**Flying unicorn with hand sensing: product brief**

**Who and why**
- For children from 8 years, playing indoors without learning to steer.
- A leaping, winged unicorn with goggles and a breathing mask. It hovers, sinks slowly, and climbs when a palm or the floor comes near.
- A cheap impulse product. Cost decides between workable solutions.

**Volume**
- 200,000 a year.

**Flight**
- Keeps itself level and doesn't spin its body. No steering.
- Reacts to a palm about 200 mm below the belly.
- 6 minutes of hovering per charge, at 3.7 V nominal and 3.7 W.
- Recharges within 90 minutes.

**Size and mass**
- Everything, moving parts included, within a 185 mm circle and 150 mm of height.
- No more than 40 g.

**Use and abuse**
- Rooms up to 35 °C, including damp ones.
- Falls from 1.5 m onto a hard floor, and flies into walls, ceilings and fingers.
- Can be hung up on a thread when not in use.

**Safety**
- EN 71, ASTM F963 and EN 62115.
- Nothing may turn with the switch off or the charging cable in.
- Drive power is cut when something jams.

**Must work with**
- Our charging cable: micro-USB B, 5 V, plug 6.85 x 1.8 mm.
- Our stop remote: infrared, 940 nm, 38 kHz.

**Shop and suppliers**
- A toy maker with its own toolroom, plastics moulding, spray and pad printing, and assembly lines. Local suppliers offer wire and sheet metal parts, turning, die casting, rubber, textiles, electronics, motors, batteries and packaging.

The designer's answer:

**What the brief asks of the design**

The hard part is lift. I budget 30 g, but the sizes below add up to about 34 g (shares rounded): shells and wings 15.4, both rotors 5.2, motor and thermal switch 3.5, cell 3.4, board, plugs and screws 2.9, gearbox 2.2, mast 1.7. All loads use 34 g. With an estimated 7 % of the lift lost on the body, the rotors must give 0.334 N / 0.93 = 0.36 N.

For falls I take a side knock of 20 times the weight at the upper rotor: 0.034 x 9.81 x 20 = 6.7 N, rounded up to 7 N. That is a guess: it would stop a 1.5 m fall in 1,500/20 = 75 mm, and a hard floor allows far less. Drop tests must give the true load, and shaft and tube be sized for it.

**Staying up without spinning**

1. **Two rotors on one mast, turning opposite ways.** Their torques cancel, so the body stays still.
   - Four rotors inside the 185 mm circle could each be only 77 mm across. Ideal hover power would be 1.02 W against 0.95 W, and they need four motors and a gyro.
   - A single rotor needs a tail rotor and its drive.
2. **Rotor diameter 165 mm.** The disc just overhangs the 156 mm body. A 120 mm rotor would need 0.95 x 165/120 = 1.3 W.
3. **One motor for both rotors.** Two motors would allow yaw control, which nobody asks for, and cost a second motor, switch and pair of leads.
4. **Weighted bars keep it level.** Each rotor has an 80 mm bar 10 mm above its blades. When the body tips, the bar keeps its plane, and a link feathers the blades against the tipping. A gyro with actuators does the same at more cost and mass. The bar tilts 15° before its ring meets the hub; through the link, the blade holder has then tilted about 10°.

**One motor, two directions**

5. **Gearing 9:1, module 0.3.** An 8-tooth pinion drives a 72-tooth gear on the outer tube directly. A 16-tooth idler reverses the drive to a second 72-tooth gear on the inner shaft. The large gears lie 3.55 mm apart, and pinion and idler meet in that gap.
6. **Torque.** I estimate hovering at 3,050 rpm and 5.1 mN m for both rotors.
   - The motor gives 5.1 / 9 / 0.88 = 0.64 mN m at 27,450 rpm.
   - A 7 x 20 mm coreless motor (50,000 rpm at 3.7 V, 0.66 ohm) does this at about 1 A.
   - It needs 2.03 V for speed plus 1 A x 1.12 ohm for winding, cell and board: 3.15 V.
   - Rated output is 6.5 mN m at the rotors. The 2.5 A peak gives 13.5 mN m, which one jammed rotor may take alone: 13.5 / 10.8 mm = 1.25 N on its gear's teeth.
7. **One moulded frame sets all three centres.** It is glass-filled nylon, which keeps its grip on the warm motor. Two oil bushes, 23 mm apart between centres, carry the tube. The shaft runs in the tube gear's hub below and the lower rotor hub above.

**Surviving the floor**

8. **A knock from above bypasses the gears.** It goes from upper hub through sleeve, lower hub, spacer and upper bush into the frame's column. In flight the shafts rise until washers take the lift.
9. **Mast strength.** The worst place for the 7 N knock is the top of the loop, 40 mm above the bearing: 7 x 40 = 280 N mm. A 1.2 mm shaft would see about 1,650 MPa and bend. The shaft is 1.4 mm thick, for 1,650 x (1.2/1.4)³ = 1,040 MPa, under the roughly 1,350 MPa at which hardened 420 steel yields. The same blow presses on the lower hub with 12 N, 26.5 mm above the upper bush. That is 318 N mm, or about 685 MPa in the 2 x 1.6 mm tube, so it is hard-drawn to a yield strength of at least 800 MPa. The loop's 1.2 mm thick legs see about 63 MPa across their flat, too near acetal's yield of about 65 MPa, and must be made thicker.
10. **Blades fold.** Each PP blade swings 90° either way on a post and has edges rounded to 0.3 mm.
11. **Acetal hubs.** They set the 0.3 mm end float of each shaft. Nylon would swell in damp air and use it up.

**A body that weighs almost nothing**

12. **Shells and wings in PP, 0.7 mm thick.** ABS takes paint more easily, but our moulders fill it only from 0.9 mm. That adds 7 g, gives 41 g, and leaves too little lift. PP needs a primer under its decoration.
13. **Balance and air.** Motor and cell stand behind the mast to balance the head. Downwash enters through the back, passes the motor and leaves through the belly.

**Sensing, power and leads**

14. **Infrared at 940 nm and 38 kHz.** Emitter and receiver look down through the belly, and the same receiver hears the remote. A black silicone sleeve shuts the emitter in from board to skin.
15. **A main transistor cuts motor and controller** when the switch is off or the cable is in, whatever the controller does. A shunt detects a jam, and a 1.5 A resettable fuse backs it up. The motor can may reach 75 °C, or 100 °C if the vents are blocked, and the lithium cell stands beside it. A thermal switch on the can therefore breaks the motor's plus lead at 80 to 90 °C. It closes again as it cools, so the controller, which sees the current stop, stays off until the toy has been switched off and on.
16. **Five leads.** Three come from the cell and two from the motor, whose plus lead starts at the thermal switch. They end in keyed plugs and cross no joint.

**Making 200,000 a year**

- **Injection moulding:** shells, wings, frame, gears, hubs, sleeve, holders and caps, blades, bars and links. The hubs have 0.55° of draft, and the screw bosses in the shells 0.7°. Each rotor has its own hand of blade, but both share one bar and one cap.
- **Cold heading:** pivot pins, idler pin and inner shaft. The shaft is then hardened and ground.
- **Stock tube:** sawn, with half of each end milled away as a key.
- **Cut from stock:** foam pads and the optical sleeve.
- **Bought:** motor, thermal switch, 130 mAh cell, bushes, washers, spacer eyelet, screws, connectors and electronic parts, which go on a 0.8 mm FR4 board.

**Putting it together**

1. Press the bushes into the frame and the pinion on the motor. Glue the thermal switch to the motor's can, solder it to the plus terminal, and press the motor into the frame.
2. Press each large gear on its shaft and drop its washer on. Pass the tube up through the frame and drop the spacer over it.
3. Build both rotor heads. Press the lower one on the tube, with the tube gear's hub on an anvil.
4. Pin the idler to the frame and pass the inner shaft up. Add sleeve and upper head, and press in the cross pin.
5. Stake the wings to the shells.
6. Lay board, drive and cell in the left shell, push in the plugs, close the right shell and drive six screws.

For service, the same six screws open the body and the cell unplugs.

**Check against the brief**

| Target | Verdict |
|---|---|
| 185 mm circle, 150 mm high | Met: 165 mm, and about 135 mm with the upper bar fully tilted |
| 40 g | Met by calculation: about 34 g, which is 4 g over my own budget |
| Level, no spin | To be tested. The lower blades have 0.5 to 1° more pitch to match torques; an error shows as slow turning |
| Palm at 200 mm | To be tested |
| 6 minutes at 3.7 V, 3.7 W | To be tested. 0.13 Ah at 1 A is 7.8 minutes to empty; I expect about 6.5 |
| Charge in 90 minutes | To be tested. 130 mAh at 120 mA is 65 minutes, plus the taper |
| 35 °C and damp | To be tested; acetal hubs protect the end float |
| Falls and collisions | To be tested. By calculation, shaft and tube bear a 7 N side blow on the loop, but a hard fall can give more, and the loop needs thicker legs |
| Off with switch off or cable in; jam cut-off | Provided in the circuit, to be tested |
| Toy standards | Not met yet: the thermal switch limits the motor's heat, but nothing shows yet that the cell stays within its limit when the vents are blocked. The rest is to be tested |
| Hanging | Met: the loop on top of the upper hub has a 1.4 x 4.4 mm hole, and the toy's 0.33 N puts under 0.2 MPa on its legs |
| Cable and remote | Cable met: the socket takes the 6.85 x 1.8 mm plug. Remote to be tested: the receiver is made for 38 kHz, but it looks down, and the remote may be held to the side. If it isn't heard there, a second receiver must look sideways |
| 200,000 a year | To be tested in a pilot run |
| Low cost | Not costed; parts and assembly must be priced before release |

**Weak spots**

- Lift falls to an estimated 1.1 times the weight near the end of a charge. If it then no longer climbs from a palm, weight must come off.
- A folded lower blade at full tilt clears the mane by 1 mm, and by about 0.2 mm with the play in its jaws. The play at the holder's trunnions can use that up, and the blade then brushes the mane. This stays open: the mane must be lowered or the rotor raised.
- Each head has one link. Two would close only within the play of their sockets.

**What I must settle next**

The thermal switch's 85 °C is a first choice, and it holds up the release. Tests with blocked vents must set its temperature so that the cell stays within its limit, and a full flight at 35 °C must not trip it. If no temperature does both, the cell needs a heat shield or more distance from the motor, and the model has neither.

design.py (build123d, millimetres) builds the pieces and their assembly, and ends with product, the parts list, where each made piece names the folder of its shop programs. Its other words: bodies: what moves as one, the first standing still; joins: how the copies of a body hold; joints: a tree, each at 0 in the pose drawn; holds_by: the pair that keeps a setting, or hand, or load; stops: copies that meet at the end of a range; loops: pins that close a linkage; couples: gears, screws, belts and cables; cables: drawn only; order: each copy with the way it comes from, and how far; show: about six seconds of the product at work; stands: false if it is held, hung or bolted down; yearly: how many are made in a year; spec: the ratings, loads, sizes and flows of such a product; drives: what moves each axis; balances: it walks, flies, swims or balances. Part 1 of 2:

FILE: design.py
import math
from functools import cache

from build123d import *


UP, DOWN = (Align.CENTER, Align.CENTER, Align.MIN), (Align.CENTER, Align.CENTER, Align.MAX)
SKIN, RIB, WALL = 0.7, 0.7, 0.85  # shells and wings, their ribs, and the gearbox
DRAFT, HUB_DRAFT = 0.7, 0.55
# On a diameter: a shaft or knurl in a moulded hole, the same on a thin pin, a spigot or steel pin that is free in one, plastic that runs on plastic,
# and a gear's bearing. Knurls are drawn plain, at the diameter before knurling
PRESS, PIN_PRESS, SLIP, RUN, CLOSE = 0.05, 0.02, 0.15, 0.2, 0.1
FRAME_PRESS = 0.01  # of the diameter: all that the glass-filled frame bears
PIN_CHAMFER, LEAD_IN = 0.15, 0.3
SHELL_SCREW, BLADE_SCREW = (1.4, 5), (1.2, 4)  # diameter and length

# ---------------------------------------------------------------- mast and rotors
ROTOR_D = 165
LOWER_Z, ROTOR_SPACING, BAR_RISE = 76, 36, 10
UPPER_Z = LOWER_Z + ROTOR_SPACING
LOWER, UPPER = 1, -1  # the sense in which each rotor turns about +Z
TUBE_D, TUBE_BORE, SHAFT_D = 2, 1.6, 1.4
DOG_L = 1.6  # half of the tube is cut away at each end, and keys gear and hub
SPACER_D, SPACER_BORE, SPACER_L, SPACER_FLANGE = 2.5, 2.1, 8, (3.8, 0.2)  # the bare metal under the lower hub
HUB_D, HUB_FOOT, HUB_HEAD = 3.8, 5.8, 13.8  # foot and head: below and above the holder's axis
UPPER_FOOT_D, UPPER_HEAD, LOOP_TOP, LOOP_W, LOOP_T = 3.4, 12, 18, 3.4, 1.2
BULGE_D, BULGE_L, BULGE_Z = 4.8, 4.4, 5  # the upper hub swells round its cross pin
TUBE_GRIP, SHAFT_GRIP, SHAFT_IN_HUB, GUIDE_L, NOTCH = 8, 10, 7.5, 2.1, 0.3  # NOTCH is the depth of the shaft's seat for the cross pin
SLEEVE_D, SLEEVE_BORE, SLEEVE_SEAM, SLEEVE_BEAD = 3.3, 1.6, 6.8, 0.15
SLEEVE_L = ROTOR_SPACING - HUB_HEAD - HUB_FOOT
TRUNNION_D, TRUNNION_REACH = 1.4, 4.7
HOLDER_HALF, HOLDER_END_D, HOLDER_WAIST, BLOCK_HALF = 1.75, 5.2, (7.5, 3.7), 5.7
HINGE_R, POST_D, POST_SPIGOT, JAW_GAP, HOLDER_BOSS = 10, 2.8, 0.25, 1.4, 0.9
HOLDER_TILT, BAR_TILT, BLADE_SWING = 10.5, 15, 90
BAR_LEAD, BAR_SPAN, BAR_ARM_D, BAR_WEIGHT = 30, 80, (1.8, 1.2), (9, 4.6, 2.4)
RING_D, RING_T, RING_BOSS, PIVOT_D, PIVOT_L = 8.4, 2.4, 4.8, 1, 3.6
PIVOT_BOSS_D, PIVOT_BOSS, CAP_WINDOW_D = 2.3, 2.2, 5.2  # the cap passes over the hub's bosses and bulge
CROSS_PIN_AT = (SHAFT_D / 2 - NOTCH + PIVOT_D / 2, HUB_D / 2, BULGE_Z)  # under its head
PIVOT_HOLE_D, PIVOT_HEAD_D, PIVOT_HEAD_T, PIVOT_KNURL = PIVOT_D - PIN_PRESS, 1.6, 0.4, 2.2
PIVOT_PIN = [(0, 0), (PIVOT_D / 2 - 0.1, 0), (PIVOT_D / 2, 0.15), (PIVOT_D / 2, PIVOT_L), (PIVOT_HEAD_D / 2, PIVOT_L), (PIVOT_HEAD_D / 2, PIVOT_L + PIVOT_HEAD_T - 0.15),
             (PIVOT_HEAD_D / 2 - 0.2, PIVOT_L + PIVOT_HEAD_T), (0, PIVOT_L + PIVOT_HEAD_T)]
STUD_AT, BALL_D, STEM_D = (1.5, 8), 2, 1.2
LINK_EYE_D, LINK_W, LINK_T, LINK_SLIT = 3.7, 1.2, 1.3, 1
BLADE_L = ROTOR_D / 2 - HINGE_R
BLADE_T, BLADE_ROOT_T, BLADE_EYE_D, BLADE_EYE_T, BLADE_FLAT, BLADE_BLEND, BLADE_EDGE_R = 0.75, 1.2, 5.6, JAW_GAP - CLOSE, 4, 15, 0.3
BLADE_PLAN = [(0, 2.2), (7, 2.9), (19, 8.4), (BLADE_L - 0.2, 4.8), (BLADE_L - 0.2, -4.8), (19, -8), (7, -2.9), (0, -2.2)]  # leading edge first
# The lower rotor works in the wash of the upper, and needs more pitch to take the same torque.
PITCH, CAMBER_R = {LOWER: (20, 13.5), UPPER: (19.5, 12.5)}, 36  # root and tip
CONING = 8.6  # at rest; at full tilt the blades clear the mane by 4 mm when spinning has flattened them, and by 1 mm when folded

# ---------------------------------------------------------------- gearbox
MODULE, PINION_TEETH, IDLER_TEETH, LARGE_TEETH, SHIFT, BACKLASH, PRESSURE_ANGLE = 0.3, 8, 16, 72, 0.3, 0.07, 20
RATIO = LARGE_TEETH / PINION_TEETH
# Centres are those of tight mesh, and the play comes off the teeth of idler and wheels: the contact ratio is 1.27 at the pinion and 1.7 at the shaft's gear.
CENTRES, PINION_TO_IDLER, IDLER_TO_MAST = MODULE * (PINION_TEETH + LARGE_TEETH) / 2, 3.69, 13.11
IDLER_ANGLE = -LOWER * math.degrees(math.acos((CENTRES**2 + IDLER_TO_MAST**2 - PINION_TO_IDLER**2) / (2 * CENTRES * IDLER_TO_MAST)))  # the load draws it into both meshes
MOTOR_AT, IDLER_AT = (CENTRES, 0), (IDLER_TO_MAST * math.cos(math.radians(IDLER_ANGLE)), IDLER_TO_MAST * math.sin(math.radians(IDLER_ANGLE)))
FACE, GEAR_WEB, GEAR_RIM_D, GEAR_HOLES, GEAR_HOLE_D, GEAR_HOLE_R = 1.5, 0.8, 19, 5, 5.8, 6
PINION_L, PINION_FLOOR, GEAR_CLEAR, END_FLOAT = 4.6, 0.6, 0.5, 0.3
SHAFT_HUB_D, SHAFT_HUB_L, TUBE_HUB_D, TUBE_SEAT_L = 3.2, 2.8, 4, 4
SHAFT_SEAT_D, SHAFT_HEAD_D, HEAD_T = 1.5, 2.4, 0.4
TUBE_WASHER, SHAFT_WASHER, WASHER_T = (2.2, 5), (1.7, 4), 0.3  # ISO 7089 M2 and M1.6
BUSH_D, BUSH_L, BUSH_FLANGE_D, BUSH_FLANGE_T, BUSH_BORE = 3, 2.5, 4, 0.5, 2.04
MOTOR_Z, MOTOR_D, MOTOR_L, MOTOR_SHAFT_D, MOTOR_SHAFT_L, SOCKET_L = 33.9, 7, 20, 1, 5, 7
CRUSH_RIBS, CRUSH_RIB_D, CRUSH, PINION_HOLE_D = 6, 0.8, 0.1, 3.5  # CRUSH is what the motor's can takes off the ribs, on the diameter
COLUMN_D, COLUMN_TOP = 4.7, LOWER_Z - HUB_FOOT - SPACER_L - BUSH_FLANGE_T
THERMAL_SWITCH, THERMAL_SWITCH_Z = (3, 6, 1.1), 44  # width, length and thickness; it sits on the can, above the motor's socket
ARMS, ARM_W, ARM_END = [(0, 4.8), (CENTRES, 2.2)], 2.8, 1.5  # each pair's place, and its web's height over the pegs' axis at the root
MOUNT_REACH, MOUNT_PEG_D, MOUNT_PEG_L = 11, 2.2, 2
IDLER_PIN_D, IDLER_SHANK_D, IDLER_SHANK_L, IDLER_HEAD_D, IDLER_BOSS_D = 1.2, 1, 2.8, 2, 2.6
# The shafts are drawn at rest, where the heads stand on spacer and sleeve. In flight the tube rises by END_FLOAT, and the shaft by as much again.
PINION_Z = MOTOR_Z - MOTOR_SHAFT_L - PINION_FLOOR
SHAFT_GEAR_Z = PINION_Z - GEAR_CLEAR - 2 * END_FLOAT - FACE
TUBE_GEAR_Z = MOTOR_Z - WALL - GEAR_CLEAR - END_FLOAT - FACE
IDLER_BOSS_Z = TUBE_GEAR_Z - GEAR_CLEAR
IDLER_L = IDLER_BOSS_Z - RUN - SHAFT_GEAR_Z
TUBE_HUB_Z = SHAFT_GEAR_Z + SHAFT_HUB_L + WASHER_T + END_FLOAT
TUBE_Z = TUBE_HUB_Z + GUIDE_L
FRAME_Z = TUBE_Z + TUBE_SEAT_L + WASHER_T + END_FLOAT + BUSH_FLANGE_T
MOUNT_Z = FRAME_Z + MOUNT_PEG_D / 2 + 0.2
TUBE_L, SHAFT_L = LOWER_Z - HUB_FOOT + TUBE_GRIP - TUBE_Z, UPPER_Z + SHAFT_IN_HUB - SHAFT_GEAR_Z
IDLER_PIN = [(0, -HEAD_T), (IDLER_HEAD_D / 2 - 0.2, -HEAD_T), (IDLER_HEAD_D / 2, 0.15 - HEAD_T), (IDLER_HEAD_D / 2, 0), (IDLER_PIN_D / 2, 0),
             (IDLER_PIN_D / 2, IDLER_L + RUN), (IDLER_SHANK_D / 2, IDLER_L + RUN), (IDLER_SHANK_D / 2, IDLER_L + RUN + IDLER_SHANK_L - 0.15),
             (IDLER_SHANK_D / 2 - 0.1, IDLER_L + RUN + IDLER_SHANK_L), (0, IDLER_L + RUN + IDLER_SHANK_L)]
SHAFT_FOOT = [(0, -HEAD_T), (SHAFT_HEAD_D / 2 - 0.2, -HEAD_T), (SHAFT_HEAD_D / 2, 0.15 - HEAD_T), (SHAFT_HEAD_D / 2, 0), (SHAFT_SEAT_D / 2, 0)]
SHAFT_SEAT_L, NOTCH_Z, NOTCH_W = SHAFT_HUB_L - 0.2, UPPER_Z + BULGE_Z - SHAFT_GEAR_Z, PIVOT_D + CLOSE

# ---------------------------------------------------------------- board and cell
BOARD_Z, BOARD_T, BOARD_X, BOARD_HALF, BOARD_TAPER = 23.5, 0.8, (-27, 14.3), 10, (5.3, 1)  # BOARD_Z is the face with the parts, which look down
BOARD_NOTCH_X, BOARD_NOTCH, BOARD_FORK_T = 1.4, (1.3, 1), 1
# Forks: place, floor of the slot, height of the upper prong, and where the prongs end on the left and on the right.
# The front one on the left is long, and keeps the board upright while the body is closed; the rear ones lie under the gears.
BOARD_FORKS = [(BOARD_X[0] + 1.2, BOARD_HALF, 1.5, (0.5, 7)), (BOARD_NOTCH_X, BOARD_HALF - BOARD_NOTCH[1], 0.8, (7.2, 7.2))]
USB_AT, SWITCH_AT, SWITCH_TRAVEL = (-15.3, 7.3), (-4.6, 7.6), 1.5
EMITTER_X, LAMPS_X, RECEIVER_X, RECEIVER_LEGS_X, LEAD_PITCH, LEAD_HOLE_D = -17, -9.8, -2, 4, 2.54, 0.9
USB, USB_MOUTH = (7.5, 5.1, 2.6), 3.5
SWITCH, SWITCH_FRONT, KNOB = (6.7, 2.6, 1.5), 1.6, (1.3, 2.5, 0.9)
EMITTER_D, EMITTER_L, OPTIC_SLEEVE = 3, 5.2, (4, 2.6, 8)  # the sleeve's outside, bore and length: it shuts the emitter in from the board to the skin
CELL_SOCKET, MOTOR_SOCKET = ((11, 5.7), 3), ((11, -0.3), 2)  # place and poles
POLE_PITCH, SOCKET_X, SOCKET_H, SOCKET_WALL = 1.2, (-2, 2.5), 1.5, 0.4  # Molex Pico-EZmate
LEAD_D, RISER_X = 0.7, 17.5  # the leads rise between motor and cell
USB_LEGS = [((-3.5, 1.3), (0.5, 1.15)), ((3.5, 1.3), (0.5, 1.15)), ((-2.5, -1.4), (0.85, 0.55)), ((2.5, -1.4), (0.85, 0.55))]
SWITCH_PEGS = [(-1.5, 0.33), (1.5, 0.33)]
CELL, CELL_STRIP, CELL_AT = (6, 17, 25), 2, (23.5, 35.5)  # it stands upright; its length takes in the protection strip at the top
CELL_PLAY, CELL_FORK_PITCH, CELL_PRONG, CELL_FORK_TIPS = 0.7, 11, 1.7, (2, 5)  # the play lets it swell by a tenth
PAD, PAD_FREE, PAD_CORNER = (4.5, 15, 1), 1.5, 0.8  # the foam as squeezed, and as cut

# ---------------------------------------------------------------- inside the shells
# Shells and wings are drawn lying on the seam: X toward the tail, Y up the mast, Z out of the left flank.
SHELL_SCREWS = [(-44, 16), (5, 18), (52.5, 17.5), (-47, 67), (-18, 58), (46, 44)]
BOSS_D, SPIGOT_L, RECESS_D, SCREW_SEAT = 2.9, 1, 3, 2
DOWELS, DOWEL_D, DOWEL_L = [(-60, 46)], 1.3, 1.6
# The seam has an inner lip, which changes from shell to shell so that neither edge can ride over the other: the ends of each length.
LIPS = [((-54, 21), (-47, 21.6)), ((-47.5, 6.8), (-42, 9.8)), ((-40, 10.4), (-32, 12.2)), ((-30, 12.6), (-21, 14.9)), ((20, 17.3), (28, 15.2)),
        ((30, 14.7), (38, 13.6)), ((40, 13.3), (47, 11.6)), ((57, 7.4), (62, 3.9)), ((-10, 55.3), (-4, 54.7)), ((19, 57), (28, 57.2))]
LIP_T, LIP_H, LIP_GAP, LIP_LEAN = 0.7, 1.2, 0.12, 0.35
BELLY_HOLES, MAST_HOLE_Z = [(EMITTER_X, 4.5), (LAMPS_X, 4.6), (RECEIVER_X, 5.4)], 54
PORTS, PORT_FLOOR = [((-21.6, -9), (17, 26.7)), ((-12, 0.2), (18.5, 24.3))], BOARD_HALF + RUN + RIB  # round the socket, and lower round the switch
WING_PEGS = [(-19, 43.6, 13.3), (-5, 51, 12.4), (7, 45, 14), (12, 51.5, 12)]  # Z is the seat's face
WING_PEG_D, WING_BOSS_D, WING_SEAT_D, STAKE_D, STAKE_T = 1.8, 3.2, 5.3, 3.4, 0.8
WING_RIB, WING_RIBS = 1.2, [(WING_PEGS[2], WING_PEGS[1]), (WING_PEGS[2], WING_PEGS[3]), (WING_PEGS[3], (17.5, 51, 15.5))]  # the ends of each rib's free edge
SPAR_RIBS = [(WING_PEGS[1], (-11.8, 57.6, 16.8)), (WING_PEGS[1], (1, 62.8, 18.3)), (WING_PEGS[3], (17.3, 62.5, 17.5))]
GATE_PAD, GATE_PAD_D = (12.5, 46.6, 15.3), 2.4  # where the sprue stands, under the wing
# The downwash enters the back by a grille over the motor and by vents beside it, runs down the can, and leaves by a grille in the right half of the belly.
VENTS_AT, VENT, VENT_PITCH, VENTS = (3.8, 51.3), (1.2, 3.4), 2.4, 3
GRILLE_SLOTS, GRILLE_W, GRILLE_PITCH, INLET, OUTLET = 4, 1.4, 2.5, ((CENTRES, 53.5), 4), ((13.5, 15), 5.5)  # place, and reach from the seam

# ---------------------------------------------------------------- the sculpted outside
# A lobe's outline is its two tips and, between them, rows: a point of one edge, a point of the other, and how far the section bows.
TRUNK = [(-70, 4), (-63, -0.8, -73.8, 10.5), (-57, 0.6, -70.4, 17.6), (-52.5, 3.3, -65, 20), (-48.5, 6, -60, 20.9), (-45, 8.9, -54, 21),
         (-40.5, 10.3, -48, 21.5), (-35.5, 11.4, -42, 24), (-31, 12.4, -37, 27.3, 0.3), (-27, 13.3, -34.2, 30.6, 1.2),
         (-23.5, 14.2, -34, 33.9, 2.5), (-20.5, 15, -36.6, 37.2, 4.2), (-18, 15.5, -42, 41.5, 6.3), (-15.5, 15.8, -46, 50, 7),
         (-13, 15.9, -41, 60, 4.8), (-10.5, 15.6, -29, 62.5, 2.4), (-7.5, 15, -17, 57.5, 1), (-3.5, 14.3, -8, 55), (2, 14.1, 1, 54.5),
         (9, 15.4, 9, 55.3), (17, 17.6, 17, 56.8), (22.5, 16.8, 26, 57.4), (26.5, 15.6, 34, 55.5), (30, 14.7, 40.8, 49.3, -0.5),
         (33, 14.2, 43.6, 40, -1), (37, 13.7, 44.5, 32, -1), (42, 13, 48.5, 28.3), (49, 10.9, 54.5, 25.4), (56, 8, 60.5, 20.7),
         (62, 3.9, 65, 19.9), (68.5, 0.6, 70, 19.6), (75, -0.4, 75, 18.4), (82, 1.5, 81.5, 15), (85.5, 8)]
HEAD = [(-57.5, 25), (-53.5, 26, -62.3, 26.4), (-49.7, 29.3, -64.8, 30), (-45, 32.3, -64.3, 36), (-38, 35.8, -63.7, 43),
        (-32, 43, -63.6, 50), (-31, 54, -62, 58), (-37, 64, -56.5, 65.5), (-47, 68)]
MANE = [(-66.7, 57), (-65.3, 50.5, -65.6, 61.5), (-60, 44, -63, 65.5), (-55, 41, -59, 69.5), (-49, 39, -51, 71.7), (-42, 38, -42, 71.7),
        (-34, 37, -33, 68.6), (-26, 36, -26, 66.8), (-18, 36, -20, 64.5), (-11, 38, -14, 58.8), (-6, 42, -9, 53.5), (-5, 48)]
TAIL = [(30, 51), (30.3, 48.5, 32, 56.3), (31, 46, 36, 60.3), (32, 43.5, 42, 61.6), (33, 41, 49, 60), (34, 38.5, 55.5, 55.7), (35, 36, 60, 49),
        (36, 33.5, 61.4, 41.5), (37, 31, 59.6, 36.2), (38.5, 28.5, 55.8, 30.8), (40.5, 25.5, 57.6, 27), (44, 22, 59.7, 23.3),
        (49, 18.5, 59.5, 19), (55.5, 16.3)]
TRUNK_HALF, HEAD_HALF, MANE_HALF, TAIL_HALF = 15, 10.2, 10.9, 5.8  # half widths

# Swellings: middle, spread along X and Y, and the share by which the lobe grows there.
TRUNK_SWELLS = [(-57, 12, 22, 16, -0.43), (65, 10, 22, 18, -0.43), (-33, 50, 13, 14, -0.2), (-18, 45, 10, 12, -0.08),  # legs, neck
                (-25, 28, 8, 7, 0.09), (29, 39, 11, 15, 0.1), (14, 27, 4, 12, -0.05), (-14, 21, 4, 6, -0.06)]  # shoulder, haunch, flank, elbow
HEAD_SWELLS = [(-42, 44, 8, 9, 0.1), (-57, 46, 3, 7, -0.07)]  # cheek, eye socket
MANE_SWELLS = [(-61, 51, 8, 8, 0.17), (-16, 48, 10, 9, 0.27), (-32, 56, 9, 9, -0.05)]

# Strands: half width, height (a groove if negative), and the line that they follow.
TUFTS = [(2.2, 0.9, [(-52, 16.5), (-57, 16), (-64, 15.8)]), (2.3, 1, [(-50, 14), (-55, 12.5), (-62, 8.5)]), (2, 0.8, [(-48, 10.5), (-53, 8.8), (-60, 7)]),
         (2, 0.6, [(62, 17), (67, 17), (74, 16.3)]), (2.2, 1, [(62, 14.5), (67, 14), (75, 12.7)]), (2.2, 1, [(62, 10), (67, 9.8), (74, 9.5)]),
         (2.3, 0.8, [(62, 7), (67, 5), (75, 3.5)])]
MANE_STRANDS = [(1.7, -0.9, [(-66, 56), (-62, 54), (-57, 54.2), (-53, 53.5)]), (1.4, -0.5, [(-65, 52.5), (-62, 51.4), (-58, 51.6)]),
                (2, -1, [(-41, 63), (-36.5, 59), (-32, 56.7), (-27, 55.7)]), (1.6, -0.6, [(-40, 58.5), (-37, 56.3), (-33, 54.7)]),
                (2.2, -1.3, [(-43, 70.5), (-35.5, 66), (-31, 60.5), (-26.5, 56.5), (-24.5, 51)]),
                (1.8, -1, [(-33, 67.5), (-26.5, 63), (-23, 58), (-22, 52)]), (1.8, -1, [(-25, 66), (-20, 61), (-18.5, 56), (-16.5, 52)]),
                (2.2, -0.9, [(-55, 70), (-48, 67), (-42, 66.5)])]
TAIL_STRANDS = [(2, -1.4, [(33, 52), (39, 56), (46, 56.7), (51.5, 53.7), (55, 48), (55.3, 42.5), (52.5, 38.7), (48, 37.8), (43, 40)]),
                (1.9, -1.3, [(35, 49), (40.5, 52.7), (46, 52.6), (50, 49.3), (51.5, 45), (50, 41)]),
                (2, -1.5, [(39, 43), (42, 48), (46, 48.7), (48.7, 45.5)]), (5, 1.2, [(40, 44.5), (46, 43.3), (52, 43)]),
                (2.2, -1.6, [(40, 41), (45.5, 36.2), (51, 34.6), (59, 35)]), (2, -1.6, [(38, 29.5), (47, 31), (53, 29.6), (59, 25)])]

# Edges of hair, fur, mask and eye, anticlockwise: runs of points, with a corner between one run and the next.
MANE_EDGE = [[(-70, 46), (-63.2, 48.5)], [(-63.2, 48.5), (-61, 49.7), (-59.3, 49.7), (-57.8, 50)], [(-57.8, 50), (-58.4, 51.8), (-56.3, 53.2), (-53.3, 52.2)],
             [(-53.3, 52.2), (-53, 55.8)], [(-53, 55.8), (-48, 55.2), (-45.3, 55.6), (-43.7, 54.4)], [(-43.7, 54.4), (-42.6, 58.2)],
             [(-42.6, 58.2), (-40, 56.4), (-37.5, 54.4), (-35, 53.3)], [(-35, 53.3), (-31, 54.5), (-27, 54.3), (-25.3, 51.6), (-24.6, 48.9), (-23.1, 47.8)],
             [(-23.1, 47.8), (-22.8, 50.5), (-21, 52.3), (-17, 51.7), (-13.5, 53), (-10, 58)], [(-10, 58), (-10, 76), (-70, 76)], [(-70, 76), (-70, 46)]]
MANE_HOLLOW = [(-70, 50), (-62, 51.5), (-58, 54.8), (-53, 57.2), (-42, 59.5), (-35, 55.3), (-27, 55.8), (-21, 53.8), (-15, 54), (-11.5, 59), (-11.5, 76), (-70, 76)]
FRONT_FRINGE = [(-82, 8), (-60, -8), (-48.5, 2), (-52.5, 6.4), (-57.4, 7.4), (-55.8, 9.4), (-59.4, 9.9), (-58.7, 14), (-61.4, 16), (-59.5, 17.8), (-64.5, 19.5), (-68, 23)]
HIND_FRINGE = [(90, 23), (67, 23), (69.2, 19), (71.7, 16.4), (70.4, 15.2), (72.8, 13), (70, 11.5), (71.9, 9.8), (69.4, 7.4), (72.4, 4.2), (71.5, -4), (90, -4)]
MASK_EDGE = [(-70, 20), (-50, 20), (-42, 29.3), (-45.6, 31.7), (-47, 32.7), (-49.2, 34.2), (-51, 37.7), (-55, 39.2), (-60.5, 39.7), (-70, 44.5)]
SOLES = [((-69.3, 17), (-57.6, 1.2)), ((77.8, 0.5), (75, 18))]
PROUD, BEVEL = 0.5, 0.7  # fur, mask and eye stand so far above the skin, on an edge of that width

HORN_ROOT, HORN_ANGLE, HORN_L = (-64, 57), 158, 14.7
HORN_RINGS = [(0, 4.9), (4.6, 4.1), (6.8, 3.4), (8.8, 2.8), (10.9, 2.1)]  # distance from the root, radius in the groove
EAR_AT, EAR_HALF, EAR_SWELLS = (-42.3, 62), 4.4, [(1.5, 5, 4, 4, 0.25)]
EAR = [(0.3, -7.6), (3, -5.2, -2.8, -6), (4.4, -0.5, -4.4, -2), (3.7, 4, -2.5, 2.8), (1.8, 7.2)]
EAR_HOLLOW = [(2.8, -2.4, [(-1.2, -7), (-0.6, -2), (0.3, 2), (1.6, 7)])]
GOGGLE_AT, GOGGLE_LEAN, GOGGLE_R, LENS_R = (-55.6, 62, 10.3), (-0.22, 0.24, 1), 6.4, 5.3
GOGGLE_STRAP = [(-52, 57.5), (-45.2, 60.4), (-44, 63.6), (-52, 65.5)]
GOGGLE_BRIDGE = [(-58, 58.5), (-56, 67.5), (-64, 67.8), (-66.5, 66.8)]
FILTER_AT, FILTER_LEAN, FILTER_R = (-57.6, 30, 8.6), (-0.06, -0.2, 1), 4.9
EYE = [[(-52.6, 40.9), (-48.5, 40.4), (-44.7, 42.5), (-43.2, 46.5), (-44.3, 50.3)], [(-44.3, 50.3), (-49.6, 52.6), (-53.9, 50.2), (-54.9, 45.8), (-52.6, 40.9)]]
EYELID = [(-52.6, 41.3), (-54.9, 45.8), (-53.9, 50.2), (-49.6, 52.6), (-44.3, 50.4), (-42.4, 50), (-41.2, 51.5)]
EYELID_R = (0.3, 0.65, 0.85, 0.95, 0.85, 0.55, 0.25)
EYEBALL_AT, EYEBALL_R = (-49, 46.6), 4.2
HOSE = [(-64.1, 41.6), (-62.9, 40.9), (-60, 39.7), (-55.5, 39.3), (-51, 37.8), (-49.2, 35), (-50.2, 32.5), (-53, 31)]
HOSE_R, HOSE_RIB, HOSE_PITCH = 1, 0.2, 1.4

WING_SPAR = [(-21.8, 41.2), (-18.5, 40.1, -22.7, 44.2), (-15, 42.6, -20, 47.7), (-13.5, 46.5, -16.6, 52), (-11.3, 51.5, -13.5, 57.7), (-8, 55.8, -9, 61.5),
             (-3, 58.4, -3, 63.7), (4, 59.3, 4, 64), (11, 59.3, 11, 64.2), (16.3, 59.1, 15.3, 64.5), (18.3, 61, 18, 64.7), (19.2, 63.8)]
WING_EDGE = [(-16, 44), (-7, 42.6), (-5.7, 43.6), (-3, 42.6), (-1, 43.1), (2.6, 41.8), (4.5, 42.4), (8.5, 41.3), (9.8, 43.6), (14.2, 44.4), (15.7, 48),
             (18.6, 51), (17.1, 53.7), (18.8, 55.8), (17.3, 57.6), (17.3, 61.5), (-3, 61), (-10.5, 56)]
FEATHERS = [(1.7, [(-10, 54.6), (0, 57.9), (10, 57.7), (18.2, 55.9)]), (2, [(-13, 50.4), (-2, 54.6), (9, 54.2), (18, 51.1)]),
            (2, [(-14, 47.8), (-2, 51.4), (7.5, 49.8), (13.9, 44.9)]), (1.5, [(-14.5, 46.6), (-3, 48.7), (3.8, 46.7), (8.2, 41.9)]),
            (1.3, [(-14.5, 45.5), (-5.5, 46.3), (-0.5, 45), (2.5, 42.4)])]  # half width, middle line
SPAR_HALF, FEATHER_RISE = 2.9, 0.7
WING_Z, WING_SLOPE = 14.1, (0.03, 0.25)  # its back at the first peg, and how it flares along X and Y


# ================================================================ sculpting tools
def curve(points, steps, closed=False):
    """A smooth line through the points, as complex numbers, with so many steps from one to the next."""
    p = [complex(*q) for q in points]
    p = [p[-1], *p, p[0], p[1]] if closed else [2 * p[0] - p[1], *p, 2 * p[-1] - p[-2]]
    ways = [2 * (u * abs(v) ** 2 + v * abs(u) ** 2) / (abs(u) + abs(v)) ** 2 for u, v in ((b - a, c - b) for a, b, c in zip(p, p[1:], p[2:]))]
    line = [(1 + 2 * t) * (1 - t) ** 2 * a + t * (1 - t) ** 2 * u + t * t * (3 - 2 * t) * b - t * t * (1 - t) * v
            for a, b, u, v in zip(p[1:], p[2:], ways, ways[1:]) for t in (k / steps for k in range(steps))]
    return line if closed else line + [p[-2]]


def through(points):
    """A line through two points, or an evenly paced spline through more."""
    return Edge.make_spline(points, parameters=list(range(len(points)))) if len(points) > 2 else Edge.make_line(*points)


class Lobe:
    """A cushion that swells from an outline on the seam to a half width, with its swellings and strands."""

    def __init__(self, rows, half, swells=(), strands=(), steps=4, across=36, end=4.0):
        self.half, self.swells = half, swells
        self.strands = [(wide, high, curve(line, 4)) for wide, high, line in strands]
        self.rim = curve([rows[0], *(r[:2] for r in rows[1:-1]), rows[-1], *(r[2:4] for r in rows[-2:0:-1])], steps, closed=True)
        self.shares = [(1 - math.cos(math.pi * k / across)) / 2 for k in range(across + 1)]
        bows = curve([(k, r[4] if len(r) > 4 else 0) for k, r in enumerate(rows)], steps)
        spans = [(self.rim[k], self.rim[-k] - self.rim[k], bows[k].imag) for k in range(1, len(self.rim) // 2)]
        self.plan = [[a + span * (t - 4j * t * (1 - t) * bow / abs(span)) for t in self.shares] for a, span, bow in spans if abs(span) > end]
        self.deepest = max(self.depth(row[across // 2]) for row in self.plan)

    def depth(self, p):
        """How far p lies inside the outline, as a mean that has no ridges."""
        rays = [q - p for q in self.rim]
        turns = ((a.conjugate() * b, abs(a), abs(b)) for a, b in zip(rays, rays[1:] + rays[:1]))
        return 1 / sum(w.imag / (r * s + w.real) * (1 / r + 1 / s) for w, r, s in turns)

    def relief(self, p, z, spread=1):
        """What the strands add at p, where the lobe is z high; they fade toward their ends and the rim, and spread widens the grooves."""
        total = 0
        for wide, high, line in self.strands:
            near = min(range(len(line) - 1), key=lambda k: abs(line[k] + line[k + 1] - 2 * p))
            t = min(max(((p - line[near]) / (line[near + 1] - line[near])).real, 0), 1)
            off = abs(p - line[near] - t * (line[near + 1] - line[near])) / (wide * spread if high < 0 else wide)
            total += high / (1 + 5 * off * off) * min(1, 1.6 * math.sin(math.pi * (near + t) / (len(line) - 1)))
        return total * math.tanh(z / 3) ** 2

    def height(self, p, strands=True):
        z = math.hypot(self.half * math.sqrt(max(self.depth(p) / self.deepest, 0)), 0.3) - 0.3  # the rim keeps its draft
        z *= math.prod(1 + gain * math.exp(-((p.real - x) / sx) ** 2 - ((p.imag - y) / sy) ** 2) for x, y, sx, sy, gain in self.swells)
        return z + self.relief(p, z) if strands else z

    @cache
    def sections(self):
        return [[Vector(p.real, p.imag, self.height(p, False) if 0 < k < len(row) - 1 else 0) for k, p in enumerate(row)] for row in self.plan]

    def solid(self, inset=0, strands=True, rows=slice(None), foot=0.0):
        """The lofted lobe, or the one that lies further in by inset: a size, or a function of the place. It reaches past the seam by foot."""
        grid, arches = self.sections(), []
        for i in range(len(grid))[rows]:
            row, before, after, arch = grid[i], grid[max(i - 1, 0)], grid[min(i + 1, len(grid) - 1)], []
            for k, p in enumerate(row):
                out = (after[k] - before[k]).cross(row[min(k + 1, len(row) - 1)] - row[max(k - 1, 0)]).normalized()
                q = p - out * (inset(p) if callable(inset) else inset)
                lift = self.relief(complex(q.X, q.Y), p.Z, 1.25 if inset else 1) if strands else 0
                arch.append(Vector(q.X, q.Y, q.Z + lift if 0 < k < len(row) - 1 else -foot))
            arches.append(arch)
        for i in (0, -1):  # both ends are flat half ellipses
            a, b, crown = arches[i][0], arches[i][-1], max(p.Z for p in arches[i]) + foot
            arches[i] = [a + (b - a) * t + Vector(0, 0, 2 * crown * math.sqrt(t * (1 - t))) for t in self.shares]
        back = Shell.make_loft([Wire([through(arch)]) for arch in arches]).face()
        edges = back.edges().sort_by(lambda e: (e @ 0.5).Z)
        chords = [Edge.make_line(e @ 0, e @ 1) for e in edges[2:]]
        caps = [Face(Wire([e, chord])) for e, chord in zip(edges[2:], chords)]
        return Solid(Shell([back, *caps, Face(Wire([*edges[:2], *chords]))])).fix()


def upright(corners):
    """A cutter with plain walls through the whole half."""
    return Solid.extrude(Pos(0, 0, -1) * Face(Wire.make_polygon(corners)), (0, 0, 25))


def bevelled(runs, low, high, bevel):
    """A cutter through the whole half whose wall leans in by bevel between two heights, which are functions of the place."""
    if not isinstance(runs[0], list):
        runs = [[a, b] for a, b in zip(runs, runs[1:] + runs[:1])]
    runs = [curve(run, 2) if len(run) > 3 else [complex(*p) for p in run] for run in runs]
    runs = [part for run in runs for part in ([run] if len(run) > 3 else zip(run, run[1:]))]
    ring, out = [p for run in runs for p in run[:-1]], {}
    for a, p, b in zip(ring[-1:] + ring, ring, ring[1:] + ring[:1]):
        way = (p - a) / abs(p - a) + (b - p) / abs(b - p)
        out[p] = -1j * way / abs(way) * min(2 / abs(way), 1.6) * bevel / 2
    levels = [(1, lambda p: -1), (1, lambda p: low(p + out[p]) - 0.15), (-1, lambda p: high(p - out[p]) + 0.15), (-1, lambda p: 24)]
    rims = [[through([Vector((p + side * out[p]).real, (p + side * out[p]).imag, z(p)) for p in run]) for run in runs] for side, z in levels]
    walls = [Face.make_surface_from_curves(a, b) for below, above in zip(rims, rims[1:]) for a, b in zip(below, above)]
    return Solid(Shell([*walls, Face(Wire(rims[0])), Face(Wire(rims[-1]))])).fix()


def raised(lobe, runs, proud=PROUD):
    """The cutter for a panel that stands proud of a lobe."""
    return bevelled(runs, lambda p: lobe.height(p, False), lambda p: lobe.height(p, False) + 1.3 * proud, BEVEL)


def cord(line, count, radius):
    """A round cord along a line, and the planes of its sections; radius is a function of the way along it."""
    ways = [line % (k / count) for k in range(count + 1)]
    planes = [Plane(line @ (k / count), z_dir=way, x_dir=way.cross(Vector(0.3, 0, -1)).cross(way)) for k, way in enumerate(ways)]
    return Solid.make_loft([Wire.make_circle(radius(k / count), plane) for k, plane in enumerate(planes)]), planes


def seat(lobe, at, reach, proud):
    """The plane that lies on a lobe round a point."""
    z = [lobe.height(complex(*at) + reach * 1j**k, False) for k in range(4)]
    normal = Vector(z[2] - z[0], z[3] - z[1], 2 * reach)
    return Plane((*at, sum(z) / 4 + proud), x_dir=Vector(0, 1, 0).cross(normal), z_dir=normal)


def turned(plane, *runs):
    """A round boss on a plane, from runs of (radius, height): two points make a line, three an arc."""
    with BuildPart() as boss:
        with BuildSketch(Plane.XZ):
            with BuildLine():
                for run in runs:
                    ThreePointArc(*run) if len(run) == 3 else Polyline(*run)
                Line(runs[-1][-1], runs[0][0])
            make_face()
        revolve(axis=Axis.Z)
    return plane * boss.solid()


def hollowed(outside, inside):
    """The wall between two solids that both stand on the seam and touch nowhere else."""
    inside = inside.split(Plane.XY, Keep.TOP)
    seams = [part.faces().filter_by(Plane.XY).group_by(Axis.Z)[0] for part in (outside, inside)]
    walls = [face for part, seam in zip((outside, inside), seams) for face in part.faces() if face not in seam]
    return Solid(Shell([*walls, *(seams[0][0] - seams[1]).faces()])).fix()


def ramp(t):
    """Rises smoothly from 0 to 1 as t does."""
    t = min(max(t, 0), 1)
    return t * t * (3 - 2 * t)


# ================================================================ the skin and the room in it
@cache
def lobes():
    return (Lobe(TRUNK, TRUNK_HALF, TRUNK_SWELLS, TUFTS), Lobe(HEAD, HEAD_HALF, HEAD_SWELLS, steps=5, across=24, end=1.5),
            Lobe(MANE, MANE_HALF, MANE_SWELLS, MANE_STRANDS, steps=7, across=56), Lobe(TAIL, TAIL_HALF, (), TAIL_STRANDS, steps=7, across=60))


def beyond_sole(a, b, inset=0):
    """All that lies past a hoof's sole, which leans for draft."""
    along = (Vector(b) - Vector(a)).normalized()
    out = Vector(along.Y, -along.X, math.tan(math.radians(3))).normalized()
    sole = Plane((Vector(a) + Vector(b)) / 2 - out * inset, x_dir=along, z_dir=out)
    return sole * Solid.make_box(32, 30, 15, Plane((-16, -15, 0)))


def horn(hollow=False):
    """Half of the ringed horn, or the hollow in it."""
    (_, root), (neck, tip) = HORN_RINGS[0], HORN_RINGS[-1]
    with BuildPart() as part:
        with BuildSketch():
            with BuildLine():
                if hollow:
                    Polyline((-2, 0), (-2, root - SKIN), (2, root - SKIN - 0.3), (neck + 1, tip - SKIN - 0.3), (neck + 1, 0), close=True)
                else:
                    for a, b in zip(HORN_RINGS, HORN_RINGS[1:]):
                        SagittaArc(a, b, 0.25)
                    ThreePointArc((neck, tip), (HORN_L - 1.2, tip - 0.4), (HORN_L, 0))
                    Polyline((HORN_L, 0), (0, 0), (0, root))
            make_face()
        revolve(axis=Axis.X, revolution_arc=360 if hollow else 180)
    return Pos(*HORN_ROOT) * Rot(0, 0, HORN_ANGLE) * part.solid()


def goggle(hollow=False):
    plane, r, rim = Plane(GOGGLE_AT, z_dir=GOGGLE_LEAN), LENS_R, GOGGLE_R
    if hollow:
        return turned(plane, [(0, 0.7 - SKIN), (r / 2, 0.45 - SKIN), (r - 0.2, -0.4 - SKIN)], [(r - 0.2, -0.4 - SKIN), (rim, -4.4), (r - 1, -7), (0, -7)])
    return turned(plane, [(0, 0.7), (r / 2, 0.45), (r, -0.4)], [(r, -0.4), (r + 0.2, 0)], [(r + 0.2, 0), (rim - 0.4, 0.1), (rim, -0.4)],
                  [(rim, -0.4), (rim + 1.5, -4.4), (r, -7), (0, -7)])


def mask_filter(hollow=False):
    plane, r = Plane(FILTER_AT, z_dir=FILTER_LEAN), FILTER_R
    if hollow:
        return turned(plane, [(0, -SKIN), (r - 1.3, -SKIN), (r - 0.6, -4), (r - 2, -6.5), (0, -6.5)])
    return turned(plane, [(0, 0), (r - 0.6, 0)], [(r - 0.6, 0), (r - 0.2, -0.15), (r, -0.5)], [(r, -0.5), (r + 0.9, -4.2), (r - 1, -6.5), (0, -6.5)])


def eyeball(hollow=False):
    plane, r = seat(lobes()[1], EYEBALL_AT, EYEBALL_R, PROUD), EYEBALL_R
    if hollow:
        return turned(plane, [(0, 1.45 - SKIN), (r / 2, 1.15 - SKIN), (r - 0.3, 0.4 - SKIN), (r + 1.4, -2.6), (0, -2.6)])
    return turned(plane, [(0, 1.5), (r / 2, 1.25), (r - 0.3, 0.5)], [(r - 0.3, 0.5), (r + 0.7, -0.7), (r, -1.2), (0, -1.2)])


def ear():
    """A leaf that lies on the mane, filled in below so that it leaves the mould."""
    plane = seat(lobes()[2], EAR_AT, 6.5, -1.2)
    leaf = plane * Lobe(EAR, EAR_HALF, EAR_SWELLS, EAR_HOLLOW, steps=7, across=24, end=1.5).solid()
    return leaf + Solid.extrude(leaf.faces().filter_by(GeomType.PLANE).sort_by(SortBy.AREA)[-1], (0, 0, -3))


@cache
def sculpted_head():
    """Head, mane, horn, ear, eye, goggles and mask."""
    trunk, head, mane, _ = lobes()
    on_head = lambda line: [Vector(p.real, p.imag, head.height(p)) for p in curve(line, 1)]
    proud, band = head.solid(-PROUD), mane.solid(-0.8, False, slice(0, 36))
    lid_radii = curve(list(enumerate(EYELID_R)), 4)
    lid_path = through([p + Vector(0, 0, r / 6) for p, r in zip(on_head(EYELID), EYELID_R)])
    hose_path = Edge.make_spline([Vector(HOSE[0]), *on_head(HOSE)[1:]], tangents=[Vector(0, 0, 1), Vector(-1, -0.4, 0)])
    hose, ribs = cord(hose_path, round(hose_path.length / HOSE_PITCH), lambda t: HOSE_R)
    with BuildPart() as part:
        add(head.solid())
        add(proud & raised(head, MASK_EDGE))
        add(proud & raised(head, EYE))
        add(eyeball())
        add(cord(lid_path, 16, lambda t: lid_radii[round(t * (len(lid_radii) - 1))].imag)[0])
        add(mask_filter())
        add(hose)
        add([Solid.make_cylinder(HOSE_R + HOSE_RIB, HOSE_PITCH / 2, rib.offset(-HOSE_PITCH / 4)) for rib in ribs[3:-2]])
        add(mane.solid() & bevelled(MANE_EDGE, lambda p: max(head.height(p), trunk.height(p)), mane.height, 1.2 * BEVEL))
        add(horn())
        add(band & raised(mane, GOGGLE_STRAP, 0.8))
        add(band & upright(GOGGLE_BRIDGE))
        add(goggle())
        add(ear())
    return part.solid()


@cache
def skin():
    """The left half of the unicorn as one solid."""
    trunk, _, _, tail = lobes()
    with BuildPart() as part:
        add(trunk.solid())
        for fringe in (FRONT_FRINGE, HIND_FRINGE):
            add(bevelled(fringe, lambda p: trunk.height(p, False) - PROUD, trunk.height, -BEVEL), mode=Mode.SUBTRACT)
        for sole, rows in zip(SOLES, (slice(0, 24), slice(-21, None))):
            add(trunk.solid(PROUD, False, rows) - beyond_sole(*sole))  # hooves
        add(tail.solid())
        add(sculpted_head())
    return part.solid()


@cache
def room():
    """The hollow that leaves one wall under the skin."""
    trunk, head, mane, tail = lobes()
    hoof = lambda p: ramp((-44 - p.X - 0.6 * p.Y) / 4) + ramp((p.X - 64) / 4)
    under_hooves = lambda p: SKIN + PROUD * hoof(p) - 0.7 * (1 - hoof(p)) * trunk.relief(complex(p.X, p.Y), p.Z)
    under_mask = lambda p: SKIN - 0.8 * PROUD * ramp((31 - p.Y - 0.3 * (p.X + 50)) / 3)
    with BuildPart() as part:
        add(trunk.solid(under_hooves, False, foot=0.3))
        add([beyond_sole(*sole, SKIN) for sole in SOLES], mode=Mode.SUBTRACT)
        add(tail.solid(SKIN, rows=slice(3, -5), foot=0.15))
        add(head.solid(under_mask, rows=slice(1, -2), foot=0.2))
        add(mane.solid(SKIN, rows=slice(2, -3), foot=0.1) & upright(MANE_HOLLOW))
        add([horn(True), goggle(True), mask_filter(True), eyeball(True)])
    return part.solid()


# ================================================================ shells and wings
# Each shell has four sets of features: what is left standing in its hollow, what is bored from the seam, what is sunk from outside, and what it carries past the seam.
def fork(at, across, gap, prongs, thick, tip, floor):
    """A rib that stands from tip to the wall, with a slot down to floor whose mouth flares. across is the angle of its width to X."""
    half, place = gap / 2, Pos(*at) * Rot(0, 0, across)
    flare = [prong - 0.35 for prong in prongs]
    with BuildPart() as rib:
        with BuildSketch(Plane.XY.offset(tip)):
            with Locations(((prongs[1] - prongs[0]) / 2, 0)):
                Rectangle(gap + sum(prongs), thick)
        extrude(amount=TRUNK_HALF - tip, taper=-HUB_DRAFT)
        with BuildSketch(Plane.XZ):
            ease = (floor - tip) * math.tan(math.radians(HUB_DRAFT))
            Polygon((-half - flare[0], tip), (half + flare[1], tip), (half + ease, tip + 1.2 * flare[1]), (half, floor), (-half, floor),
                    (-half - ease, tip + 1.2 * flare[0]), align=None)
        extrude(amount=thick, both=True, mode=Mode.SUBTRACT)
    return place * rib.part


def lips(right, section):
    """The lengths of the lip that one shell carries, lofted along the rim; section is their outline, as (depth under the skin, Z)."""
    rim, lengths = curve([(p.real, p.imag) for p in lobes()[0].rim], 3, closed=True), []
    for ends in LIPS[right::2]:
        first, last = sorted(min(range(len(rim)), key=lambda k: abs(rim[k] - complex(*end))) for end in ends)
        outlines = []
        for k in (round(first + (last - first) * t / 4) for t in range(5)):
            inward = 1j * (rim[k + 1] - rim[k - 1]) / abs(rim[k + 1] - rim[k - 1])
            outlines.append(Wire.make_polygon([((rim[k] + inward * deep).real, (rim[k] + inward * deep).imag, z) for deep, z in section]))
        lengths.append(Solid.make_loft(outlines))
    return lengths


def port_panel(grown=0):
    with BuildSketch() as panel:
        for (x0, x1), (y0, y1) in PORTS:
            with Locations(((x0 + x1) / 2, (y0 + y1) / 2)):
                RectangleRounded(x1 - x0 + 2 * grown, y1 - y0 + 2 * grown, 1.5 + grown)
    return panel.sketch


def shell_ribs(right):
    with BuildPart() as ribs:
        # screw bosses and dowel posts
        with BuildSketch(Plane.XY.offset(-SPIGOT_L)):
            with Locations(SHELL_SCREWS):
                Circle((RECESS_D + 2 * RIB if right else BOSS_D) / 2)
            with Locations(DOWELS):
                Circle((DOWEL_D + SLIP) / 2 + RIB if right else DOWEL_D / 2 + 0.5)
        extrude(amount=15, taper=-DRAFT)
        # sockets for the pegs of the gear frame
        with BuildSketch(Plane.XY.offset(MOUNT_REACH + SLIP)):
            with Locations([(x, MOUNT_Z) for x, _ in ARMS]):
                Circle((MOUNT_PEG_D + SLIP) / 2 + RIB + LEAD_IN / 2)
        extrude(amount=5, taper=-DRAFT)
        # forks for the board
        for x, floor, prong, tips in BOARD_FORKS:
            add(fork((x, BOARD_Z + BOARD_T / 2), 90, BOARD_T + RUN, (1.5, prong), BOARD_FORK_T, tips[right], floor + SLIP))
        # two forks across the cell, whose floors bear on its foam pad, and one along it
        for side in (-1, 1):
            add(fork((CELL_AT[0], CELL_AT[1] + side * CELL_FORK_PITCH / 2), 0, CELL[0] + CELL_PLAY, (CELL_PRONG, CELL_PRONG), RIB, CELL_FORK_TIPS[right], CELL[1] / 2 + PAD[2]))
        add(fork(CELL_AT, 90, CELL[2] + CELL_PLAY, (CELL_PRONG, CELL_PRONG), RIB, CELL_FORK_TIPS[1], TRUNK_HALF + 1).solids())
        # the roots of the lip
        inner = SKIN + LIP_GAP + LIP_T
        add(lips(right, [(SKIN / 2, -SPIGOT_L), (inner + 0.03, -SPIGOT_L), (inner + 0.15, 7), (SKIN / 2, 7)]))
        if right:  # the wall behind the port panel
            extrude(Plane.XY.offset(PORT_FLOOR - RIB) * port_panel(RIB), 5, taper=-3)
    return ribs.part


def shell_notches(right):
    """The openings on the seam: in the back for mast and air, and in the belly for sensor, lamps and air."""
    with BuildPart() as notches:
        with BuildSketch(Plane.XZ.offset(-13)):
            for x, d in BELLY_HOLES:
                with Locations((x, 0)):
                    Circle(d / 2)
        extrude(amount=-5.5)
        with BuildSketch(Plane.XZ.offset(-MAST_HOLE_Z + 2.5)):
            Circle((column_d(MAST_HOLE_Z) + RUN) / 2)
        extrude(amount=-5)
        for (x, y), reach in (INLET, OUTLET) if right else (INLET,):
            with BuildSketch(Plane.XZ.offset(-y)):
                with Locations((x, -0.5)):
                    with GridLocations(GRILLE_PITCH, 0, GRILLE_SLOTS, 1):
                        Trapezoid(GRILLE_W + 0.1, reach + 0.5, 90 - DRAFT, align=(Align.CENTER, Align.MIN))
            extrude(amount=-5.5)
    return notches.part


def shell_bores(right):
    with BuildPart() as bores:
        with Locations([(x, MOUNT_Z, MOUNT_REACH) for x, _ in ARMS]):
            r, flare = (MOUNT_PEG_D + SLIP) / 2, SLIP + LEAD_IN
            Cylinder(r, MOUNT_PEG_L + 0.3, align=UP)
            Cone(r + flare, r, flare, align=UP)
        for p in SHELL_SCREWS:
            with Locations((*p, -SPIGOT_L - 1)):
                if right:
                    Cylinder((BOSS_D + SLIP) / 2, 2 * SPIGOT_L + 1, align=UP)
                else:  # the pilot hole cores the boss up to the wall
                    pilot, wall = 0.8 * SHELL_SCREW[0] / 2, max(lobe.height(complex(*p)) for lobe in lobes()) - 2 * SKIN
                    Cone(pilot + 0.04, pilot - 0.05, SPIGOT_L + 1 + wall, align=UP)
        if right:
            with Locations([(*p, -1) for p in DOWELS]):
                Cylinder((DOWEL_D + SLIP) / 2, DOWEL_L + 2.5, align=UP)
        add(shell_notches(right))
    return bores.part


def shell_recesses(right):
    with BuildPart() as recesses:
        with Locations([(x, y, z + 0.5) for x, y, z in WING_PEGS]):
            Cylinder((WING_PEG_D + SLIP) / 2, SKIN + 1, align=DOWN)
        with BuildSketch(Plane.XY.offset(3)):  # vents
            with Locations(VENTS_AT):
                with GridLocations(VENT_PITCH, 0, VENTS, 1):
                    SlotOverall(VENT[1], VENT[0], rotation=90)
        extrude(amount=8, taper=-DRAFT)
        if right:
            with BuildSketch(Plane.XY.offset(SCREW_SEAT)):
                with Locations(SHELL_SCREWS):
                    Circle(RECESS_D / 2)
            extrude(amount=12, taper=-DRAFT)
            with Locations([(*p, SPIGOT_L - 0.5) for p in SHELL_SCREWS]):
                Cylinder(SHELL_SCREW[0] / 2 + 0.1, SCREW_SEAT, align=UP)
            # port panel, with windows for the socket and the switch
            extrude(Plane.XY.offset(PORT_FLOOR) * port_panel(), 4, taper=-3)
            with BuildSketch(Plane.XY.offset(PORT_FLOOR - 2.8)):
                with Locations((USB_AT[0], BOARD_Z - USB[2] / 2)):
                    RectangleRounded(USB[0] + 0.5, USB[2] + 0.4, 0.4)
                with Locations((SWITCH_AT[0], BOARD_Z - SWITCH[2] / 2)):
                    RectangleRounded(KNOB[0] + SWITCH_TRAVEL + 1.4, KNOB[2] + 0.8, 0.4)
            extrude(amount=3.5, taper=-DRAFT)
    return recesses.part


def shell_spigots(right):
    """What a shell carries past the seam: its lengths of the lip, and on the left the spigots and the dowel."""
    outer = SKIN + LIP_GAP
    tongues = lips(right, [(outer, 0), (outer + LIP_LEAN, -LIP_H), (outer + LIP_T - 0.02, -LIP_H), (outer + LIP_T, 0)])
    if right:
        return tongues
    with BuildPart() as spigots:
        with Locations(SHELL_SCREWS):
            Cylinder(BOSS_D / 2 - 0.02, SPIGOT_L, align=DOWN)
        with Locations(DOWELS):
            Cylinder(DOWEL_D / 2, DOWEL_L, align=DOWN)
        chamfer(spigots.edges().filter_by(GeomType.CIRCLE).filter_by(lambda e: e.center().Z < -0.5), LEAD_IN)
    return [*tongues, *spigots.solids()]


def wing_seats(inset=0):
    """The hollow posts that a wing stands on, or their hollows, in which its pegs are staked."""
    r = WING_SEAT_D / 2 - inset
    return [Solid.make_cone(r + 0.15, r, z - inset - 1, Plane((x, y, 1))) for x, y, z in WING_PEGS]


@cache
def shell_outside():
    with BuildPart() as outside:
        add(skin())
        add(wing_seats())
        with Locations(GATE_PAD):
            Cone(GATE_PAD_D / 2 + 0.2, GATE_PAD_D / 2, 7, align=DOWN)
    return outside.solid()


@cache
def shell_inside(right):
    return room() + wing_seats(SKIN) - shell_ribs(right)


def make_left_shell():
    with BuildPart() as shell:
        add(hollowed(shell_outside(), shell_inside(False)))
        add(shell_spigots(False))
        add([shell_bores(False), shell_recesses(False)], mode=Mode.SUBTRACT)
    return shell.solid()

def make_right_shell():
    with BuildPart() as shell:
        add(hollowed(shell_outside(), shell_inside(True)))
        add(shell_spigots(True))
        add([shell_bores(True), shell_recesses(True)], mode=Mode.SUBTRACT)
        mirror(about=Plane.XY, mode=Mode.REPLACE)
    return shell.solid()


def wing_back(x, y):
    """Z of the wing's flat back."""
    return WING_Z + WING_SLOPE[0] * (x - WING_PEGS[0][0]) + WING_SLOPE[1] * (y - WING_PEGS[0][1])


def feather(half, line):
    """A feather: a slim lobe along its line, widest toward the tip."""
    spine, rows = curve(line, 2), []
    for a, p, b, share in zip(spine, spine[1:], spine[2:], (0.45, 0.65, 0.85, 1, 0.95)):
        side = 1j * half * share * (b - a) / abs(b - a)
        rows.append(((p - side).real, (p - side).imag, (p + side).real, (p + side).imag))
    return Pos(0, 0, SKIN - 0.3) * Lobe([line[0], *rows, line[-1]], FEATHER_RISE + 0.3, steps=3, across=10, end=0.7).solid()


def wing_rib(a, b):
    """A rib on the wing's back, with draft, whose free edge runs level over the seat at a, and on to b."""
    along = Vector(b[0] - a[0], b[1] - a[1]).normalized()
    across = along.rotate(Axis.Z, 90)

    def section(x, y, z):
        edge, root = Vector(x, y, z), Vector(x, y, wing_back(x, y) + SKIN / 2)
        thin = WING_RIB / 2 - (root.Z - z) * math.tan(math.radians(DRAFT))
        return Wire.make_polygon([edge - across * thin, edge + across * thin, root + across * WING_RIB / 2, root - across * WING_RIB / 2])

    return Solid.make_loft([section(*p) for p in (a, Vector(a) + along * (WING_SEAT_D / 2 + RUN), b)], ruled=True)


@cache
def wing(staked):
    """The left wing as it is moulded, or with its pegs heat-staked inside the shell."""
    spar = Lobe(WING_SPAR, SPAR_HALF, steps=5, across=16, end=1)
    with BuildPart() as webs:  # where ribs cross the spar's hollow
        with BuildSketch(Plane.XY.offset(-1)):
            for a, b in SPAR_RIBS:
                SlotCenterPoint(b[:2], a[:2], WING_RIB + 0.2)
        extrude(amount=SPAR_HALF + 2)
    with BuildPart() as flat:
        with BuildSketch():
            fillet(Polygon(*WING_EDGE, align=None).vertices(), 0.5)
        extrude(amount=SKIN)
        add(spar.solid())
        add([feather(*f) for f in FEATHERS])
        add(spar.solid(SKIN, rows=slice(9, -8), foot=0.2) - webs.part, mode=Mode.SUBTRACT)
    flare = Matrix([[1, 0, 0, 0], [0, 1, 0, 0], [*WING_SLOPE, 1, wing_back(0, 0)]])
    r, head, boss = WING_PEG_D / 2, STAKE_D / 2, WING_BOSS_D / 2
    proud = SKIN + STAKE_T * (head / r) ** 2
    end = [(0, -SKIN - STAKE_T), (head - 0.2, -SKIN - STAKE_T), (head, -SKIN), (r, -SKIN)] if staked else [(0, -proud), (r - 0.1, -proud), (r, -SKIN)]
    with BuildPart() as part:
        add(flat.solid().transform_geometry(flare))
        for x, y, z in WING_PEGS:
            high = wing_back(x, y) + SKIN / 2 - z
            add(turned(Plane((x, y, z)), [*end, (r, 0), (boss, 0), (boss + 0.08, high), (0, high)]))
        add([wing_rib(*rib) for rib in WING_RIBS + SPAR_RIBS])
    return part.solid()


def make_left_wing():
    return wing(True)


def make_right_wing():
    with BuildPart() as part:
        add(make_left_wing())
        mirror(about=Plane.XY, mode=Mode.REPLACE)
    return part.solid()


# ================================================================ gearbox
def toothed(teeth, shift, backlash=0):
    """The outline of an involute spur gear with a tooth on +X."""
    angle, pitch = math.radians(PRESSURE_ANGLE), MODULE * teeth / 2
    base, root, tip = pitch * math.cos(angle), pitch - MODULE * (1.25 - shift), pitch + MODULE * (1 + shift)
    involute = lambda r: math.tan(a := math.acos(min(base / r, 1))) - a
    half = lambda r: (MODULE * (math.pi / 2 + 2 * shift * math.tan(angle)) - backlash) / (2 * pitch) + involute(pitch) - involute(r)
    point = lambda r, a: (r * math.cos(a), r * math.sin(a))
    foot = base if base - root > 0.1 else root - 0.05
    with BuildSketch() as tooth:
        with BuildLine():
            flanks = [ThreePointArc([point(r, side * half(r)) for r in (foot, (base + tip) / 2, tip)]) for side in (-1, 1)]
            Line(flanks[0] @ 1, flanks[1] @ 1)
            Polyline(flanks[0] @ 0, point(root - 0.2, -half(foot)), point(root - 0.2, half(foot)), flanks[1] @ 0)
        make_face()
    with BuildSketch() as outline:
        Circle(root)
        with PolarLocations(0, teeth):
            add(tooth.sketch)
    return outline.sketch


def lead_in(part, radius, size, ends=None):
    """Chamfers the mouths of the bore or spigot of that radius on the Z axis, or those at the given heights."""
    mouths = part.edges().filter_by(GeomType.CIRCLE).filter_by(lambda e: abs(e.radius - radius) < 1e-4 and abs(e.arc_center.X) + abs(e.arc_center.Y) < 1e-4)
    chamfer([e for e in mouths if ends is None or any(abs(e.arc_center.Z - z) < 1e-4 for z in ends)], size)


def make_pinion():
    """Its bore is blind: it is pressed on until the motor's shaft meets the floor."""
    bore = MOTOR_SHAFT_D - PIN_PRESS
    with BuildPart() as gear:
        extrude(toothed(PINION_TEETH, SHIFT), PINION_L)
        with Locations((0, 0, PINION_L)):
            Hole(bore / 2, PINION_L - PINION_FLOOR)
        lead_in(gear, bore / 2, 0.12, [PINION_L])
    return gear.part


def make_idler():
    with BuildPart() as gear:
        extrude(toothed(IDLER_TEETH, 0, BACKLASH), IDLER_L)
        Hole((IDLER_PIN_D + CLOSE) / 2)
        lead_in(gear, (IDLER_PIN_D + CLOSE) / 2, PIN_CHAMFER)
    return gear.part


def wheel():
    """Teeth, rim and web of a large gear."""
    with BuildPart() as gear:
        extrude(toothed(LARGE_TEETH, -SHIFT, BACKLASH), FACE)
        with Locations((0, 0, GEAR_WEB)):
            Cylinder(GEAR_RIM_D / 2, FACE, align=UP, mode=Mode.SUBTRACT)
        with PolarLocations(GEAR_HOLE_R, GEAR_HOLES):
            Hole(GEAR_HOLE_D / 2)
    return gear.part


def tube_seat(length):
    """The room for an end of the tube, from the floor that it stops on to a flared mouth. On the side of +X a key is left standing."""
    grip = (TUBE_D - PRESS) / 2
    with BuildPart() as seat:
        with BuildSketch(Plane.XZ):
            Polygon((0, 0), (grip, 0), (grip, length - 0.5), (grip + LEAD_IN, length), (0, length), align=None)
        revolve(axis=Axis.Z)
        Box(TUBE_D, TUBE_D, DOG_L, align=(Align.MIN, Align.CENTER, Align.MIN), mode=Mode.SUBTRACT)
        Cylinder(TUBE_BORE / 2, DOG_L, align=UP)
    return seat.part


def make_tube_gear():
    """Below the tube's seat, its hub is the lower bearing of the inner shaft."""
    foot, floor, guide = TUBE_HUB_Z - TUBE_GEAR_Z, TUBE_Z - TUBE_GEAR_Z, (SHAFT_D + CLOSE) / 2
    with BuildPart() as gear:
        add(wheel())
        with BuildSketch(Plane.XZ):
            r, top = TUBE_HUB_D / 2, floor + TUBE_SEAT_L
            Polygon((0, foot), (r - 0.02, foot), (r, floor), (r - 0.05, top), (0, top), align=None)
        revolve(axis=Axis.Z)
        add(Pos(0, 0, floor) * tube_seat(TUBE_SEAT_L), mode=Mode.SUBTRACT)
        Hole(guide)
        lead_in(gear, guide, 0.2, [foot])
    return gear.part
